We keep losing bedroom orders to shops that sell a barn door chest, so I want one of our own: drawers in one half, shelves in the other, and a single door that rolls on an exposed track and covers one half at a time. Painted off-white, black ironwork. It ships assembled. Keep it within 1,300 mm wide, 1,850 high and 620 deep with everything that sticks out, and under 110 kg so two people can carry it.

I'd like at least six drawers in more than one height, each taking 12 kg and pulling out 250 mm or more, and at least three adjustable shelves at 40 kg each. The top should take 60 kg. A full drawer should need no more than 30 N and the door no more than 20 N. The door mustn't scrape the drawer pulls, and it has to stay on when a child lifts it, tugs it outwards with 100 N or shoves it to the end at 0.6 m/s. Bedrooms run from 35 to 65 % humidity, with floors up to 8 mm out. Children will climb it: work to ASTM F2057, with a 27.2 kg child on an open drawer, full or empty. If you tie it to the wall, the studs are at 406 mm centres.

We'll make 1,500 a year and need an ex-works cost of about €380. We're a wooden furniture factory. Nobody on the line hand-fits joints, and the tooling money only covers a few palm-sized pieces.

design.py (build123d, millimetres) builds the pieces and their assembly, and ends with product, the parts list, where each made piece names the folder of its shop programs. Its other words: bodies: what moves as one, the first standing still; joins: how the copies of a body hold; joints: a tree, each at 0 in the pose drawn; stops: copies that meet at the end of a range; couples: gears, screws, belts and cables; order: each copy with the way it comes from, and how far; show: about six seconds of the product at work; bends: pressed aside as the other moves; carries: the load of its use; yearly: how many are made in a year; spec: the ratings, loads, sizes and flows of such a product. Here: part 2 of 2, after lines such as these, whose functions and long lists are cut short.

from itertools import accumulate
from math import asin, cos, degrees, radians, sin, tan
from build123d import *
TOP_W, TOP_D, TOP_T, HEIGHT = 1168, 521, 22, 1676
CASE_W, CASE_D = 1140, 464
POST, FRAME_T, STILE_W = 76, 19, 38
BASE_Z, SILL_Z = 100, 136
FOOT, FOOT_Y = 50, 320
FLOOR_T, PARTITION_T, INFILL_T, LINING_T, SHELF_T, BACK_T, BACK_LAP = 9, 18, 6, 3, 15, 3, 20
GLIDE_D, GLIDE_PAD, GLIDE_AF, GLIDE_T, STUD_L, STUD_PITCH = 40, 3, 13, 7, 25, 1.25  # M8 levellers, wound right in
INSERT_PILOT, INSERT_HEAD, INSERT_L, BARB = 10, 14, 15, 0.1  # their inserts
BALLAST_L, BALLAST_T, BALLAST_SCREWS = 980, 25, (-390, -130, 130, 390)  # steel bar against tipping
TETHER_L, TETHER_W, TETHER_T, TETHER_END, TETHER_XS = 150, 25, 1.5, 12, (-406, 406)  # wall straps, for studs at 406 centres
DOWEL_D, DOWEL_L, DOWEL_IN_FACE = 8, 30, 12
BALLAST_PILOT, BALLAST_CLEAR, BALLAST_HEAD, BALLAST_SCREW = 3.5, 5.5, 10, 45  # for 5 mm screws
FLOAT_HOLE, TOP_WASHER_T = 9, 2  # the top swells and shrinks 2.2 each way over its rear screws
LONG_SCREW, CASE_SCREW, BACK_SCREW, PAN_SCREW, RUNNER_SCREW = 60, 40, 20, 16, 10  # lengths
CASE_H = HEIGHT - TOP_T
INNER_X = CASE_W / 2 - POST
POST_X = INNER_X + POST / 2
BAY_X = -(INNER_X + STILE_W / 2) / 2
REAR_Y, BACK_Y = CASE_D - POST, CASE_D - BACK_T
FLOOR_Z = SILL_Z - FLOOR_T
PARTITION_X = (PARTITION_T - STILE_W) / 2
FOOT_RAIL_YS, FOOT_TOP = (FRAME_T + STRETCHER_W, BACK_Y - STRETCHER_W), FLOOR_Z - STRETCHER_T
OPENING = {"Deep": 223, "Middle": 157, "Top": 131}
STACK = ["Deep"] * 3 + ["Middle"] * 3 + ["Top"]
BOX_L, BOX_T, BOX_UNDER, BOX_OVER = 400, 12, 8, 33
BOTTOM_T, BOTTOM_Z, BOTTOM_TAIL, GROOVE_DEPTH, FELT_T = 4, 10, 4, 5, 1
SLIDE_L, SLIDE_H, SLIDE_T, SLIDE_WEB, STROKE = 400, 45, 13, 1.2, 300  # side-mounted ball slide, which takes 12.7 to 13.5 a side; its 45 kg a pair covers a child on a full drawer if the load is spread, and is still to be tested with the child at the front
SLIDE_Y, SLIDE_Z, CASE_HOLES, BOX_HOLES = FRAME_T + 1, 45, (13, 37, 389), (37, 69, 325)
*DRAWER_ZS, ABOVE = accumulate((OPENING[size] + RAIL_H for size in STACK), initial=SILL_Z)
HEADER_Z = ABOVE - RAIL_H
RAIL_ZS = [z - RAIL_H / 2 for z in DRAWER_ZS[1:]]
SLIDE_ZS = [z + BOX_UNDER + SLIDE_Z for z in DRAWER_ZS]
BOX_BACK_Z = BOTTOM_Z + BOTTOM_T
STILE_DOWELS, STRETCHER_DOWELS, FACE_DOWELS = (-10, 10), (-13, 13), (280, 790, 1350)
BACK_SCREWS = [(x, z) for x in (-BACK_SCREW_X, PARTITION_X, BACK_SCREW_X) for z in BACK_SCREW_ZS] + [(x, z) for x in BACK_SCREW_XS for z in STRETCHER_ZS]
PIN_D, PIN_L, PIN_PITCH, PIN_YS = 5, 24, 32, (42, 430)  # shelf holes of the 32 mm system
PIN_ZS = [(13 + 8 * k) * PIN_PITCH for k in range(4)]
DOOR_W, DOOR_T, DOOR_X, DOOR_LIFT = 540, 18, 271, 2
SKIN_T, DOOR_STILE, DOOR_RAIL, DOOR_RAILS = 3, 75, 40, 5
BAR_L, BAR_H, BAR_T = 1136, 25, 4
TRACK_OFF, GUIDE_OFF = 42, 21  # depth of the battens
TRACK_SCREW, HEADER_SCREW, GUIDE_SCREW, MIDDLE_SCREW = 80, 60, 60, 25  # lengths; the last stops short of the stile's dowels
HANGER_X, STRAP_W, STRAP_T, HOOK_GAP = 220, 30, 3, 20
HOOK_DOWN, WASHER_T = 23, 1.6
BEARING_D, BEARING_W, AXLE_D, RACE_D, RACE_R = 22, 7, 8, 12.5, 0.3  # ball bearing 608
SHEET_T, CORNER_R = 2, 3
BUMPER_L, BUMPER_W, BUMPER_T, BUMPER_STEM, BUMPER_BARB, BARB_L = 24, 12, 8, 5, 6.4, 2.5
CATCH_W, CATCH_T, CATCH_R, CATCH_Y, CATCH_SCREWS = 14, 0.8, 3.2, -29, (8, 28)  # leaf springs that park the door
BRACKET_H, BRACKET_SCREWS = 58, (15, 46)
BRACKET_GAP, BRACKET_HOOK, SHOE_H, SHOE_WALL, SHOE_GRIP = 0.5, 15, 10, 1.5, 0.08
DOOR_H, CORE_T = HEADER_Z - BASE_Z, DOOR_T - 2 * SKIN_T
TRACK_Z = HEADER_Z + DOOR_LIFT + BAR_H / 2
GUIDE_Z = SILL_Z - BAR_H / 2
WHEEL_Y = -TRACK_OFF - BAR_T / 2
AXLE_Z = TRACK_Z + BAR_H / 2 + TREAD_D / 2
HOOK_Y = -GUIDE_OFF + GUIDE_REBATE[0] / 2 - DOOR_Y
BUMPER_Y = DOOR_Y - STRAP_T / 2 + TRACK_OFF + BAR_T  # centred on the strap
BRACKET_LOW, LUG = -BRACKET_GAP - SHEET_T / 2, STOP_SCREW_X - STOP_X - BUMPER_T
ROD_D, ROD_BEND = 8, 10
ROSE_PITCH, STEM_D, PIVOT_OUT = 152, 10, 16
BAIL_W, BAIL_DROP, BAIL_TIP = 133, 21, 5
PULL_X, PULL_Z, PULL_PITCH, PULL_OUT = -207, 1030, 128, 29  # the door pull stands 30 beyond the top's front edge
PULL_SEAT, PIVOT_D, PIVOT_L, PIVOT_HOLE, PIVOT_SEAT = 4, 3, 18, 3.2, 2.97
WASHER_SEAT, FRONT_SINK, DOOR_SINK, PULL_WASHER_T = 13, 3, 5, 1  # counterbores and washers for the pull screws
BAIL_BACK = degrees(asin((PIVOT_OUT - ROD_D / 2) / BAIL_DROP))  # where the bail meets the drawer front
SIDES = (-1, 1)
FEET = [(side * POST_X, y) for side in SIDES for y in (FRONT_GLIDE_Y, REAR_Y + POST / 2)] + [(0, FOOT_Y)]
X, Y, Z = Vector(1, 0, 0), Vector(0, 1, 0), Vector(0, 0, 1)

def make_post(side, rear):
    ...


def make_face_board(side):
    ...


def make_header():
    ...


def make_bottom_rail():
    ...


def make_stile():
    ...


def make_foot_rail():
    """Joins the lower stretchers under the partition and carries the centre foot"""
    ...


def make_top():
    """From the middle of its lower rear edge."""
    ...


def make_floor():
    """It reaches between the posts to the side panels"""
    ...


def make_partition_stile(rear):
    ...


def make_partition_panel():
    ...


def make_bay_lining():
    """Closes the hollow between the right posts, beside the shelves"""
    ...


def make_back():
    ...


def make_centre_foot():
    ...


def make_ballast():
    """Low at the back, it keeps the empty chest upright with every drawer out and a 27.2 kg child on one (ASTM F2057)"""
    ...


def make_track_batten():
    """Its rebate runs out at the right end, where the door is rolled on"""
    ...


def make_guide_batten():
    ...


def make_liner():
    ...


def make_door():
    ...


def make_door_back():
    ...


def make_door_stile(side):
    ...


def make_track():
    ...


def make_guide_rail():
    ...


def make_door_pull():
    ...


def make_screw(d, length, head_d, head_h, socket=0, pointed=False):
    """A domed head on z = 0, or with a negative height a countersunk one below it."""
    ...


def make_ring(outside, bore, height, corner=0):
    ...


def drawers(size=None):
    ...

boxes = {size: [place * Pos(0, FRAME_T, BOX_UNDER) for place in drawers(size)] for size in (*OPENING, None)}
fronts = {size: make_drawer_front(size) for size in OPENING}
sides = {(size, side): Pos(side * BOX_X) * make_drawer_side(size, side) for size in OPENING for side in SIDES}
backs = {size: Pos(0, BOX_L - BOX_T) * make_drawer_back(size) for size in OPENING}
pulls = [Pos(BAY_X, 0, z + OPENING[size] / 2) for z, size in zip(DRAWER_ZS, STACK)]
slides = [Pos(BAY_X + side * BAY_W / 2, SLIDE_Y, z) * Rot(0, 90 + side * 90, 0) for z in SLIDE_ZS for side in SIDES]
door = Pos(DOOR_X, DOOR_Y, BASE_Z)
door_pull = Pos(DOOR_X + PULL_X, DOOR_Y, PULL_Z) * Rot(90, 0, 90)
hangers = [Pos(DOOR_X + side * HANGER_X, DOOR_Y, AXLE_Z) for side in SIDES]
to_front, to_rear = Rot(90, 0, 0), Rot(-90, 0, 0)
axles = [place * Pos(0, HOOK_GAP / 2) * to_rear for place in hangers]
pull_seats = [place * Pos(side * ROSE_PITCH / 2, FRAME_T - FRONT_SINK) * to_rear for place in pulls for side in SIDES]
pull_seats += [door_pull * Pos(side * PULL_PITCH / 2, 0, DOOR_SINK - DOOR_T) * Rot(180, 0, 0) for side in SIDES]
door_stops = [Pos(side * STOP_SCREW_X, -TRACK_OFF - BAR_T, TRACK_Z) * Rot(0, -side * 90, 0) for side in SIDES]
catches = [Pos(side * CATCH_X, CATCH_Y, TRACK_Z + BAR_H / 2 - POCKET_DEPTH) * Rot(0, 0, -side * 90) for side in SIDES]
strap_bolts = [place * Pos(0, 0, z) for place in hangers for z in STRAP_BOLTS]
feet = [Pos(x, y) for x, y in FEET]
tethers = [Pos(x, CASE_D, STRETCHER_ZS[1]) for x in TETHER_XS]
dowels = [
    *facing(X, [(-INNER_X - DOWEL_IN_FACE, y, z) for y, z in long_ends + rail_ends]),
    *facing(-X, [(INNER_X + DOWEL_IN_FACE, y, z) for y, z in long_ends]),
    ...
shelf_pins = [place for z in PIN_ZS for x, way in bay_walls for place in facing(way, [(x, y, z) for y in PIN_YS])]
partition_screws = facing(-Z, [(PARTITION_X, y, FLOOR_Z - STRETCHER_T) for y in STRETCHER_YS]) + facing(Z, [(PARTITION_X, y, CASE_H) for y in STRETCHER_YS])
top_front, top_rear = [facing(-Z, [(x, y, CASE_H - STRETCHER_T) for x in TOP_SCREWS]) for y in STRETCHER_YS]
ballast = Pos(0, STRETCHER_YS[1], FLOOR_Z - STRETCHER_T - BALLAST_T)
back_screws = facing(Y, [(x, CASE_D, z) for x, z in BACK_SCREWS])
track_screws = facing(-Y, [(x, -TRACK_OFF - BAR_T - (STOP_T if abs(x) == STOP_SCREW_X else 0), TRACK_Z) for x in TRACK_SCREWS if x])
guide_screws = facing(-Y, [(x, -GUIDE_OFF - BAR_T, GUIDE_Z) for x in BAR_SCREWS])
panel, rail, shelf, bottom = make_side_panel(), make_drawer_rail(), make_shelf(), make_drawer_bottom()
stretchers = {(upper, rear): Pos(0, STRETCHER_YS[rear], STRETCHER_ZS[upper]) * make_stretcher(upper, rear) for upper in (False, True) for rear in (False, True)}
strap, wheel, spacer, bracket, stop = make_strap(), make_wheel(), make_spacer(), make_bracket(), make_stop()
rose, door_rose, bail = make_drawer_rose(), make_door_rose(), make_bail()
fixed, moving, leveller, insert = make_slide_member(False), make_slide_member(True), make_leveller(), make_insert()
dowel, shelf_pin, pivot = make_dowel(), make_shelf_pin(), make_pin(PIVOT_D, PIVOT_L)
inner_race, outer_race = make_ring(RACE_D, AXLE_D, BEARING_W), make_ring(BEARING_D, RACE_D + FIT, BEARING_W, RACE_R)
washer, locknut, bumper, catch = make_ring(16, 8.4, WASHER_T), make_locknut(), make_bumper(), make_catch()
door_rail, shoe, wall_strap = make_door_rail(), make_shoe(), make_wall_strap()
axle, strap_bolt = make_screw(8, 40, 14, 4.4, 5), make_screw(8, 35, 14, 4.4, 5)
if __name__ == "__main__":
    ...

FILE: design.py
    track_screw, header_screw, guide_screw, middle_screw = [make_screw(6, length, 14, 4, 4, True) for length in (TRACK_SCREW, HEADER_SCREW, GUIDE_SCREW, MIDDLE_SCREW)]

    long_screw, case_screw, back_screw, ballast_screw = [
        make_screw(d, length, 2 * d, -d / 2, 0, True) for d, length in ((4, LONG_SCREW), (4, CASE_SCREW), (3, BACK_SCREW), (5, BALLAST_SCREW))]
    pan_screw, short_screw, top_screw = [make_screw(4, length, 8, 2.5, 2.5, True) for length in (PAN_SCREW, RUNNER_SCREW, CASE_SCREW)]
    pull_screw, pull_washer, top_washer = make_screw(4, 25, 8, 3.1), make_ring(12, 4.3, PULL_WASHER_T), make_ring(15, 5.3, TOP_WASHER_T)

    assembly = Compound(children=[
        Pos(-POST_X, FRAME_T) * make_post(-1, False),  # Left front post-1
        Pos(POST_X, FRAME_T) * make_post(1, False),  # Right front post-1
        Pos(-POST_X, REAR_Y) * make_post(-1, True),  # Left rear post-1
        Pos(POST_X, REAR_Y) * make_post(1, True),  # Right rear post-1
        Pos(-POST_X) * make_face_board(-1),  # Left face board-1
        Pos(POST_X) * make_face_board(1),  # Right face board-1
        *[Pos(side * CASE_W / 2, CASE_D / 2, BASE_Z) * Rot(0, 0, side * 90) * panel for side in SIDES],  # Side panel
        Pos(0, 0, HEADER_Z) * make_header(),  # Header-1
        Pos(0, 0, BASE_Z) * make_bottom_rail(),  # Bottom rail-1
        Pos(0, 0, SILL_Z) * make_stile(),  # Stile-1
        *[Pos(BAY_X, 0, z) * rail for z in RAIL_ZS],  # Drawer rail
        stretchers[False, False],  # Lower front stretcher-1
        stretchers[False, True],  # Lower rear stretcher-1
        stretchers[True, False],  # Upper front stretcher-1
        stretchers[True, True],  # Upper rear stretcher-1
        Pos(0, 0, FOOT_TOP) * make_foot_rail(),  # Foot rail-1
        ballast * make_ballast(),  # Ballast-1
        *[ballast * Pos(x) * Rot(180, 0, 0) * ballast_screw for x in BALLAST_SCREWS],  # Ballast screw
        Pos(0, 0, FLOOR_Z) * make_floor(),  # Floor-1
        Pos(PARTITION_X, FRAME_T, SILL_Z) * make_partition_stile(False),  # Front partition stile-1
        Pos(PARTITION_X, REAR_Y, SILL_Z) * make_partition_stile(True),  # Rear partition stile-1
        Pos(PARTITION_X + (PARTITION_T - INFILL_T) / 2, CASE_D / 2, SILL_Z) * make_partition_panel(),  # Partition panel-1
        Pos(INNER_X + LINING_T / 2, CASE_D / 2, SILL_Z) * make_bay_lining(),  # Bay lining-1
        Pos(0, CASE_D, CASE_H) * make_top(),  # Top-1
        Pos(0, BACK_Y, BASE_Z) * make_back(),  # Back-1
        feet[-1] * make_centre_foot(),  # Centre foot-1
        *[Pos(0, 0, z + PIN_D / 2) * shelf for z in PIN_ZS],  # Shelf
        *[place * shelf_pin for place in shelf_pins],  # Shelf pin
        *[place * dowel for place in dowels],  # Dowel
        *[place * Pos(0, 0, GLIDE_T) * insert for place in feet],  # Insert
        *[place * leveller for place in feet],  # Leveller
        *[place * long_screw for place in partition_screws],  # Partition screw
        Pos(0, FOOT_Y, SILL_Z) * long_screw,  # Foot screw-1
        *[place * case_screw for place in top_front],  # Case screw
        *[place * top_washer for place in top_rear],  # Top washer
        *[place * Pos(0, 0, TOP_WASHER_T) * top_screw for place in top_rear],  # Top screw
        *[place * back_screw for place in back_screws],  # Back screw
        *[place * wall_strap for place in tethers],  # Wall strap
        *[place * Pos(0, TETHER_T) * to_rear * top_washer for place in tethers],  # Wall strap washer
        *[place * Pos(0, TETHER_T + TOP_WASHER_T) * to_rear * top_screw for place in tethers],  # Wall strap screw
        *[place * fronts["Deep"] for place in drawers("Deep")],  # Deep front
        *[place * fronts["Middle"] for place in drawers("Middle")],  # Middle front
        *[place * fronts["Top"] for place in drawers("Top")],  # Top front
        *[place * sides["Deep", -1] for place in boxes["Deep"]],  # Deep left side
        *[place * sides["Deep", 1] for place in boxes["Deep"]],  # Deep right side
        *[place * sides["Middle", -1] for place in boxes["Middle"]],  # Middle left side
        *[place * sides["Middle", 1] for place in boxes["Middle"]],  # Middle right side
        *[place * sides["Top", -1] for place in boxes["Top"]],  # Top left side
        *[place * sides["Top", 1] for place in boxes["Top"]],  # Top right side
        *[place * backs["Deep"] for place in boxes["Deep"]],  # Deep back
        *[place * backs["Middle"] for place in boxes["Middle"]],  # Middle back
        *[place * backs["Top"] for place in boxes["Top"]],  # Top back

        *[place * Pos(0, -GROOVE_DEPTH, BOTTOM_Z) * bottom for place in boxes[None]],  # Drawer bottom

        *[place * Pos(0, BOX_L - BOX_T / 2, BOTTOM_Z) * Rot(180, 0, 0) * back_screw for place in boxes[None]],  # Bottom screw
        boxes["Top"][0] * Pos(0, (BOX_L - BOX_T) / 2, BOX_BACK_Z) * make_liner(),  # Liner-1
        *[place * fixed for place in slides],  # Slide channel
        *[place * moving for place in slides],  # Slide runner
        *[place * Pos(SLIDE_WEB, y) * Rot(0, 90, 0) * pan_screw for place in slides for y in CASE_HOLES],  # Channel screw
        *[place * Pos(SLIDE_T - SLIDE_WEB, y) * Rot(0, -90, 0) * short_screw for place in slides for y in BOX_HOLES],  # Runner screw
        *[place * Pos(side * ROSE_PITCH / 2) * to_front * rose for place in pulls for side in SIDES],  # Drawer rose
        *[place * Pos(0, -PIVOT_OUT) * bail for place in pulls],  # Bail
        *[place * Pos(side * (BAIL_W - ROD_D) / 2, -PIVOT_OUT) * Rot(0, side * 90, 0) * pivot for place in pulls for side in SIDES],  # Bail pin
        Pos(0, -TRACK_OFF, TRACK_Z) * make_track_batten(),  # Track batten-1
        Pos(0, -GUIDE_OFF, GUIDE_Z) * make_guide_batten(),  # Guide batten-1
        Pos(0, -TRACK_OFF - BAR_T, TRACK_Z) * make_track(),  # Track-1
        Pos(0, -GUIDE_OFF - BAR_T, GUIDE_Z) * make_guide_rail(),  # Guide rail-1
        *[place * stop for place in door_stops],  # Stop
        *[place * Pos(0, BUMPER_Y, LUG) * bumper for place in door_stops],  # Bumper
        *[place * catch for place in catches],  # Catch
        *[place * Pos(0, y, CATCH_T) * short_screw for place in catches for y in CATCH_SCREWS],  # Catch screw
        *[place * track_screw for place in track_screws],  # Track screw
        Pos(0, -TRACK_OFF - BAR_T, TRACK_Z) * to_front * header_screw,  # Header screw-1
        *[place * guide_screw for place in guide_screws[::2]],  # Guide screw
        guide_screws[1] * middle_screw,  # Middle screw-1
        door * make_door(),  # Door-1
        door * make_door_back(),  # Door back-1
        door * make_door_stile(-1),  # Left door stile-1
        door * make_door_stile(1),  # Right door stile-1
        *[door * Pos(0, SKIN_T, k * (DOOR_H - DOOR_RAIL) / (DOOR_RAILS - 1)) * door_rail for k in range(DOOR_RAILS)],  # Door rail
        *[place * strap for place in hangers],  # Strap
        *[place * wheel for place in axles],  # Wheel
        *[place * Pos(0, 0, -BEARING_W / 2) * inner_race for place in axles],  # Inner race
        *[place * Pos(0, 0, -BEARING_W / 2) * outer_race for place in axles],  # Outer race
        *[place * Rot(turn, 0, 0) * Pos(0, 0, -HOOK_GAP / 2) * spacer for place in axles for turn in (0, 180)],  # Spacer
        *[place * Pos(0, -STRAP_T) * to_front * axle for place in hangers],  # Axle
        *[place * Pos(0, HOOK_GAP + STRAP_T) * to_rear * locknut for place in hangers],  # Locknut
        *[place * Pos(0, -STRAP_T) * to_front * strap_bolt for place in strap_bolts],  # Strap bolt
        *[place * Pos(0, DOOR_T) * to_rear * washer for place in strap_bolts],  # Washer
        *[place * Pos(0, DOOR_T + WASHER_T) * to_rear * locknut for place in strap_bolts],  # Locknut
        *[door * Pos(side * HANGER_X) * bracket for side in SIDES],  # Bracket
        *[door * Pos(side * HANGER_X, HOOK_Y, BRACKET_HOOK) * shoe for side in SIDES],  # Shoe
        *[door * Pos(side * HANGER_X, -SHEET_T, z) * to_front * pan_screw for side in SIDES for z in BRACKET_SCREWS],  # Bracket screw
        door_pull * make_door_pull(),  # Door pull-1
        *[door_pull * Pos(side * PULL_PITCH / 2) * door_rose for side in SIDES],  # Door rose
        *[place * pull_washer for place in pull_seats],  # Pull washer
        *[place * Pos(0, 0, PULL_WASHER_T) * pull_screw for place in pull_seats],  # Pull screw
    ])


def named(piece, *numbers):
    return [f"{piece}-{n}" for n in numbers]


def span(piece, first, last):
    return named(piece, *range(first, last + 1))


def put(copies, way=None, travel=40):
    step = {"put": [copies] if isinstance(copies, str) else copies}
    return step if way is None else {**step, "from": way, "travel": travel}


def made(material, finish, *names):
    return {name: {"folder": name.lower().replace(" ", "_"), "material": material, "finish": finish} for name in names}


def thread(d, pitch, start, end, male=True):
    return {"male": male, "d": d, "pitch": pitch, "from": [0, 0, start], "to": [0, 0, end]}


def wood_screw(head, d, length):
    return {"bought": f"{head} wood screw {d}x{length}", "material": "steel", "finish": "blackened steel", "threads": [thread(d, -0.45 * d, 0, -length)]}


WHITE, BLACK = "#e6e3d8 paint", "#2e2c29 paint"
SLIDE = {"bought": f"ball-bearing drawer slide {SLIDE_H} x {SLIDE_L}, single extension, {STROKE} travel, 45 kg a pair, with hold-in detent, out-stop and release lever", "material": "steel", "finish": "zinc steel"}
HEAVY_WASHER = {"bought": "heavy washer 5.3x15x2", "material": "steel", "finish": "zinc steel"}
STRETCHERS = [f"{level} {end} stretcher" for level in ("Lower", "Upper") for end in ("front", "rear")]

pieces = {
    **made("pine", WHITE, "Left front post", "Right front post", "Left rear post", "Right rear post", "Left face board", "Right face board"),
    **made("pine", WHITE, "Header", "Bottom rail", "Stile", "Drawer rail", "Centre foot", "Track batten", "Guide batten"),
    **made("pine", WHITE, "Front partition stile", "Rear partition stile"),
    **made("pine", WHITE, "Top"),  # free to move across the grain
    **made("pine", WHITE, "Left door stile", "Right door stile", "Door rail"),
    **made("pine", WHITE, *[f"{size} front" for size in OPENING]),
    **made("pine", "pine", *STRETCHERS, "Foot rail"),
    **made("pine", "pine", *[f"{size} {part}" for size in OPENING for part in ("left side", "right side", "back")]),
    **made("plywood", WHITE, "Side panel", "Partition panel", "Bay lining", "Floor", "Back", "Shelf", "Door", "Door back"),
    **made("plywood", "pine", "Drawer bottom"),
    **made("felt", "dark grey felt", "Liner"),
    **made("mild steel S235", BLACK, "Track", "Guide rail", "Strap", "Bracket", "Stop", "Bail", "Door pull", "Ballast"),
    **made("zinc", BLACK, "Drawer rose", "Door rose"),
    **made("acetal (POM)", "#2e2c29 plastic", "Wheel"),
    **made("free-cutting steel 11SMnPb30", "blackened steel", "Spacer"),
    "Catch": {"folder": "catch", "material": "stainless spring steel 301", "finish": "stainless steel", "flexible": True},
    "Bumper": {"bought": f"push-in rubber buffer {BUMPER_L}x{BUMPER_W}x{BUMPER_T}, 70 Shore A", "material": "rubber", "finish": "black rubber"},
    "Shoe": {"bought": f"nylon end cap for flat bar {STRAP_W}x{SHEET_T}", "material": "PA6", "finish": "black plastic"},
    "Wall strap": {"bought": f"anti-tip strap {TETHER_W}x{TETHER_L}, eyeletted webbing, ASTM F3096, packed with its wall screw and plug", "material": "fabric", "finish": "white fabric"},
    "Dowel": {"bought": f"fluted beech dowel {DOWEL_D}x{DOWEL_L}", "material": "beech", "finish": "beech"},
    "Shelf pin": {"bought": f"shelf pin {PIN_D}x{PIN_L} with collar", "material": "steel", "finish": "zinc steel"},
    "Bail pin": {"bought": f"ISO2338 {PIVOT_D}x{PIVOT_L}", "finish": "blackened steel"},
    "Insert": {"bought": f"barbed knock-in insert M8x{INSERT_L}, countersunk", "material": "steel", "finish": "zinc steel", "threads": [thread(8, STUD_PITCH, 0, INSERT_L, False)]},
    "Leveller": {"bought": f"levelling glide M8x{STUD_L}, nylon-faced pad {GLIDE_D}, hexagon {GLIDE_AF}", "material": "steel", "finish": "zinc steel", "threads": [thread(8, STUD_PITCH, GLIDE_T, GLIDE_T + STUD_L)]},
    "Slide channel": {**SLIDE, "grams": 240},
    "Slide runner": {**SLIDE, "grams": 140},
    "Partition screw": {"bought": f"WOOD 4x{LONG_SCREW}"},
    "Foot screw": {"bought": f"WOOD 4x{LONG_SCREW}"},
    "Case screw": {"bought": f"WOOD 4x{CASE_SCREW}"},
    "Back screw": {"bought": f"WOOD 3x{BACK_SCREW}"},
    "Bottom screw": {"bought": f"WOOD 3x{BACK_SCREW}"},
    "Ballast screw": {"bought": f"WOOD 5x{BALLAST_SCREW}"},
    "Top screw": wood_screw("pan-head", 4, CASE_SCREW),
    "Wall strap screw": wood_screw("pan-head", 4, CASE_SCREW),
    "Channel screw": wood_screw("pan-head", 4, PAN_SCREW),
    "Runner screw": wood_screw("pan-head", 4, RUNNER_SCREW),
    "Bracket screw": wood_screw("pan-head", 4, PAN_SCREW),
    "Catch screw": wood_screw("pan-head", 4, RUNNER_SCREW),
    "Track screw": wood_screw("socket button-head", 6, TRACK_SCREW),
    "Header screw": wood_screw("socket button-head", 6, HEADER_SCREW),
    "Guide screw": wood_screw("socket button-head", 6, GUIDE_SCREW),
    "Middle screw": wood_screw("socket button-head", 6, MIDDLE_SCREW),
    "Pull screw": {"bought": "ISO7045 M4x25"},  # bought with a thread-locking patch
    "Pull washer": {"bought": "wide washer 4.3x12x1", "material": "steel", "finish": "zinc steel"},
    "Top washer": HEAVY_WASHER,
    "Wall strap washer": HEAVY_WASHER,
    "Axle": {"bought": "ISO7380 M8x40", "finish": "blackened steel"},
    "Strap bolt": {"bought": "ISO7380 M8x35", "finish": "blackened steel"},
    "Locknut": {"bought": "ISO7040 M8", "finish": "blackened steel"},
    "Washer": {"bought": "ISO7089 M8", "finish": "blackened steel"},
    "Inner race": {"bought": "BEARING 608"},
    "Outer race": {"bought": "BEARING 608"},
}
bodies, joins, joints, stops, order = {"case": []}, [], [], [], []

# The two ends of the case, then the core that they close on
legs = []
for n, hand in ((1, "Left"), (2, "Right")):
    panel_n, front_post, rear_post, face_board = f"Side panel-{n}", f"{hand} front post-1", f"{hand} rear post-1", f"{hand} face board-1"
    legs += [front_post, rear_post]
    joins += [[panel_n, front_post, "glue"], [panel_n, rear_post, "glue"], [face_board, front_post, "glue"]]
    order.append({"group": f"{hand} end", "steps": [
        put(panel_n), put(front_post, -Y), put(rear_post, Y), put(span("Dowel", 50 + 3 * n, 52 + 3 * n), -Y), put(face_board, -Y),
        put(named("Insert", 2 * n - 1, 2 * n), -Z), put(named("Leveller", 2 * n - 1, 2 * n), -Z),
        *([put(span("Dowel", 1, 24), X)] if n == 1 else [put("Bay lining-1", -X), put(span("Dowel", 25, 36), -X)])]})

for n, (leg, (x, y)) in enumerate(zip([*legs, "Centre foot-1"], FEET), 1):
    bodies[f"leveller {n}"] = [f"Leveller-{n}"]
    joins.append([f"Insert-{n}", leg, "press"])
    joints.append({"name": f"leveller {n}", "type": "screw", "on": "case", "moves": f"leveller {n}", "at": [x, y, 0], "axis": -Z, "pitch": STUD_PITCH,
                   "range": [0, 360 * STUD_L / STUD_PITCH], "comes_out": True})

lower_front, lower_rear, upper_front, upper_rear = [f"{name}-1" for name in STRETCHERS]
front_stile, rear_stile = "Front partition stile-1", "Rear partition stile-1"
long_rails = ["Bottom rail-1", "Header-1", lower_front, lower_rear, upper_front, upper_rear]
dowelled = []
for hand in ("Left", "Right"):
    uprights = [f"{hand} face board-1"] * 2 + [f"{hand} front post-1", f"{hand} rear post-1"] * 2
    dowelled += [pair for pair in zip(long_rails, uprights) for _ in range(2)]
    behind = ("Left face board-1", "Left front post-1") if hand == "Left" else ("Stile-1", front_stile)
    dowelled += [(short_rail, upright) for short_rail in span("Drawer rail", 1, 6) for upright in behind]
dowelled += [("Stile-1", "Bottom rail-1")] * 2 + [("Stile-1", "Header-1")] * 2
faced = [(f"{hand} face board-1", f"{hand} front post-1") for hand in ("Left", "Right")] + [("Stile-1", front_stile)]
dowelled += [pair for pair in faced for _ in FACE_DOWELS]
dowelled += [("Foot rail-1", part) for part in [lower_front] * 2 + [lower_rear] * 2 + ["Centre foot-1"] * 4]
joins += [[f"Dowel-{n}", part, "glue"] for n, pair in enumerate(dowelled, 1) for part in pair]
joins += [[a, b, "glue"] for a, b in (
    ("Floor-1", lower_front), ("Floor-1", lower_rear), ("Bottom rail-1", lower_front), ("Header-1", upper_front), ("Stile-1", front_stile),
    ("Floor-1", "Foot rail-1"), ("Bay lining-1", "Right front post-1"), ("Bay lining-1", "Right rear post-1"),
    ("Partition panel-1", front_stile), ("Partition panel-1", rear_stile), ("Track batten-1", "Header-1"), ("Guide batten-1", "Bottom rail-1"))]
channel_screws = [[f"Channel screw-{6 * k + first + n}" for k in range(len(STACK)) for n in range(3)] for first in (1, 4)]
order += [
    {"group": "front frame", "steps": [
        put("Bottom rail-1"), put(span("Dowel", 49, 50), Z), put("Stile-1", Z), put(span("Dowel", 51, 52), Z), put("Header-1", Z)]},
    {"group": "partition", "steps": [put("Partition panel-1"), put([front_stile, rear_stile], -X)]},
    {"group": "core", "steps": [
        put("Foot rail-1"), put(span("Dowel", 62, 63), -Y), put(span("Dowel", 64, 65), Y), put(lower_front, -Y), put(lower_rear, Y), put("Floor-1", Z),
        put(span("Dowel", 66, 69), -Z), put("Centre foot-1", -Z), put("Foot screw-1", Z, 70), put("Insert-5", -Z), put("Leveller-5", -Z),
        put("@partition", Z), put(span("Partition screw", 1, 2), -Z, 70), put([upper_front, upper_rear], Z), put(span("Partition screw", 3, 4), Z, 70),
        put(span("Dowel", 59, 61), -Y), put("@front frame", -Y),
        put(span("Dowel", 37, 48), -X), put(span("Drawer rail", 1, 6), -X), put("Ballast-1", -Z), put(span("Ballast screw", 1, 4), -Z, 50)]},
    put("@Left end"), put("@core", X, 100), put("@Right end", X, 100),
    put("Top-1", Z), put(span("Case screw", 1, 4), -Z, 50), put(span("Top washer", 1, 4), -Z), put(span("Top screw", 1, 4), -Z, 50),
    put(span("Slide channel", 1, 14)[0::2], X), put(channel_screws[0], X), put(span("Slide channel", 1, 14)[1::2], -X), put(channel_screws[1], -X),
    put("Back-1", Y), put(span("Back screw", 1, len(BACK_SCREWS)), Y),
    put(span("Wall strap", 1, 2), Y), put(span("Wall strap washer", 1, 2), Y), put(span("Wall strap screw", 1, 2), Y, 50),
]

# Shelves are tilted in through the open bay, from the bottom up; each can also be set one hole higher or lower
for k, z in enumerate(PIN_ZS):
    pins = span("Shelf pin", 4 * k + 1, 4 * k + 4)
    joins += [[f"Shelf-{k + 1}", pin, "rests"] for pin in pins]
    tilt = {"at": [0, 0, z + PIN_D / 2 + SHELF_T], "axis": -Y, "angle": 20}
    order += [put(pins[:2], X), put(pins[2:], -X), {"put": [f"Shelf-{k + 1}"], "turn": tilt, "path": [X * 22, -Y * (CASE_D + 20)]}]

# Drawers open with the door parked at the right; the slides stop them, and let them out only when the levers are pressed
for k, (size, z) in enumerate(zip(STACK, DRAWER_ZS)):
    n, pair = k + 1, (2 * k + 1, 2 * k + 2)
    front, left, right, back = [f"{size} {part}-{STACK[:n].count(size)}" for part in ("front", "left side", "right side", "back")]
    base, bail_n, pins, roses = f"Drawer bottom-{n}", f"Bail-{n}", named("Bail pin", *pair), named("Drawer rose", *pair)
    runners, screws, felt = named("Slide runner", *pair), span("Runner screw", 6 * k + 1, 6 * k + 6), ["Liner-1"] * (size == "Top")
    washers, pull_screws = named("Pull washer", *pair), named("Pull screw", *pair)
    bodies[f"drawer {n}"] = [front, left, right, back, base, f"Bottom screw-{n}", *felt, *runners, *screws, *roses, *washers, *pull_screws]
    bodies[f"bail {n}"] = [bail_n, *pins]
    joins += [[board, end, "glue"] for board in (left, right) for end in (front, back)]
    joins += [[base, part, "glue"] for part in (front, *felt)] + [[pin, bail_n, "press"] for pin in pins]
    joints += [
        {"name": f"drawer {n}", "type": "slide", "on": "case", "moves": f"drawer {n}", "at": [BAY_X, 0, SLIDE_ZS[k]], "axis": -Y, "range": [0, STROKE]},
        {"name": f"bail {n}", "type": "hinge", "on": f"drawer {n}", "moves": f"bail {n}", "at": [BAY_X, -PIVOT_OUT, z + OPENING[size] / 2], "axis": -X,
         "range": [-BAIL_BACK, 180 + BAIL_BACK], "holds_by": "hand"}]
    stops.append({"joint": f"drawer {n}", "at": 0, "between": [runners[0], f"Slide channel-{pair[0]}"]})
    order += [
        {"group": f"pull {n}", "steps": [put(bail_n), put(pins[0], -X), put(pins[1], X), put(roses[0], -X), put(roses[1], X)]},
        {"group": f"drawer {n}", "steps": [
            put(back), put(left, -X), put(right, X), put(front, Z, OPENING[size]), put(base, Y, BOX_L + 20),
            put(f"Bottom screw-{n}", -Z), *[put(liner, Z, OPENING[size]) for liner in felt],
            put(f"@pull {n}", -Y), put(washers, Y), put(pull_screws, Y),
            put(runners[0], -X), put(screws[:3], -X), put(runners[1], X), put(screws[3:], X)]},
        put(f"@drawer {n}", -Y, CASE_D)]

# The door rolls with the drawers shut; a catch parks it at each end
washers, pull_screws = span("Pull washer", 15, 16), span("Pull screw", 15, 16)
door_frame = ["Left door stile-1", "Right door stile-1", *span("Door rail", 1, DOOR_RAILS)]
joins += [[skin, part, "glue"] for skin in ("Door-1", "Door back-1") for part in door_frame]
bodies["door"] = [
    "Door-1", "Door back-1", *door_frame, "Door pull-1", *washers, *pull_screws, *span("Locknut", 1, 6),
    *[copy for part in ("Strap", "Inner race", "Axle", "Bracket", "Shoe", "Door rose") for copy in span(part, 1, 2)],
    *[copy for part in ("Spacer", "Strap bolt", "Washer", "Bracket screw") for copy in span(part, 1, 4)]]
joints.append({"name": "door", "type": "slide", "on": "case", "moves": "door", "at": [DOOR_X, WHEEL_Y, TRACK_Z], "axis": -X, "range": [0, 2 * DOOR_X],
               "holds_by": ["Catch-2", "Strap-2"]})
stops += [{"joint": "door", "at": 0, "between": ["Strap-2", "Bumper-2"]}, {"joint": "door", "at": 2 * DOOR_X, "between": ["Strap-1", "Bumper-1"]}]
order += [
    {"group": "track batten", "steps": [put("Track batten-1"), put(span("Catch", 1, 2), Z), put(span("Catch screw", 1, 4), Z)]},
    put("@track batten", -Y), put("Guide batten-1", -Y), put(["Track-1", "Guide rail-1"], -Y),
    put(span("Track screw", 1, 2) + span("Guide screw", 1, 2) + ["Header screw-1", "Middle screw-1"], -Y, 90)]
for n, side in enumerate(SIDES, 1):
    bodies[f"wheel {n}"] = [f"Wheel-{n}", f"Outer race-{n}"]
    joins += [[f"Wheel-{n}", f"Outer race-{n}", "overmould"], [f"Bumper-{n}", f"Stop-{n}", "snap"], [f"Shoe-{n}", f"Bracket-{n}", "press"]]
    joints.append({"name": f"wheel {n}", "type": "hinge", "on": "door", "moves": f"wheel {n}", "at": [DOOR_X + side * HANGER_X, WHEEL_Y, AXLE_Z], "axis": -Y})
    order += [
        {"group": f"stop {n}", "steps": [put(f"Stop-{n}"), put(f"Bumper-{n}", -side * X)]},
        {"group": f"bracket {n}", "steps": [put(f"Bracket-{n}"), put(f"Shoe-{n}", Z)]},
        {"group": f"wheel {n}", "steps": [
            put([f"Inner race-{n}", f"Outer race-{n}"]), put(f"Wheel-{n}", Y),
            put(f"Spacer-{2 * n - 1}", -Y), put(f"Spacer-{2 * n}", Y)]},
        {"group": f"hanger {n}", "steps": [put(f"Strap-{n}"), put(f"@wheel {n}", X, 50), put(f"Axle-{n}", -Y, 50), put(f"Locknut-{n}", Y)]}]

# It is built with its hangers on the bench, and rolled on at the right end of the track before the brackets and stops are fitted
order += [
    {"group": "door", "steps": [
        put("Door back-1"), put(door_frame[:2], -Y), put(door_frame[2:], -Y), put("Door-1", -Y),
        put(span("Door rose", 1, 2), -Y), put("Door pull-1", -Y), put(washers, Y), put(pull_screws, Y),
        put("@hanger 1", -Y), put("@hanger 2", -Y), put(span("Strap bolt", 1, 4), -Y), put(span("Washer", 1, 4), Y), put(span("Locknut", 3, 6), Y)]},
    put("@door", X, DOOR_W + 100), put("@bracket 1", -Z, 70), put("@bracket 2", -Z, 70), put(span("Bracket screw", 1, 4), -Y),
    put("@stop 1", -Y), put("@stop 2", -Y), put(span("Track screw", 3, 4), -Y, 90)]

product = {
    "name": "Barn door chest with seven drawers",
    "yearly": 1500,
    "pieces": pieces,
    "bodies": bodies,
    "joins": joins,
    "joints": joints,
    "stops": stops,
    "couples": [{"follows": f"wheel {n}", "drive": "door", "between": [f"Wheel-{n}", "Track-1"], "friction": True} for n in (1, 2)],
    "bends": [[f"Catch-{n}", f"Strap-{n}"] for n in (1, 2)],
    "order": order,
    "carries": [{"on": ["Top-1"], "newtons": 667}, *[{"on": [shelf_n], "newtons": 441} for shelf_n in span("Shelf", 1, 4)],
                {"on": span("Drawer bottom", 1, len(STACK)), "newtons": 147 * len(STACK)}],
    "spec": {"size": [TOP_W, None, HEIGHT], "grams": 84500},
    "show": [
        {"move": {"bail 5": 70, "bail 2": 70}, "seconds": 0.4},
        {"move": {"drawer 5": STROKE, "drawer 2": STROKE / 2}, "seconds": 1.1},
        {"move": {"drawer 5": 0, "drawer 2": 0}, "seconds": 1},
        {"move": {"bail 5": 0, "bail 2": 0}, "seconds": 0.4},
        {"move": {"door": 2 * DOOR_X}, "seconds": 1.7},
        {"move": {"door": 0}, "seconds": 1.5},
    ],
}
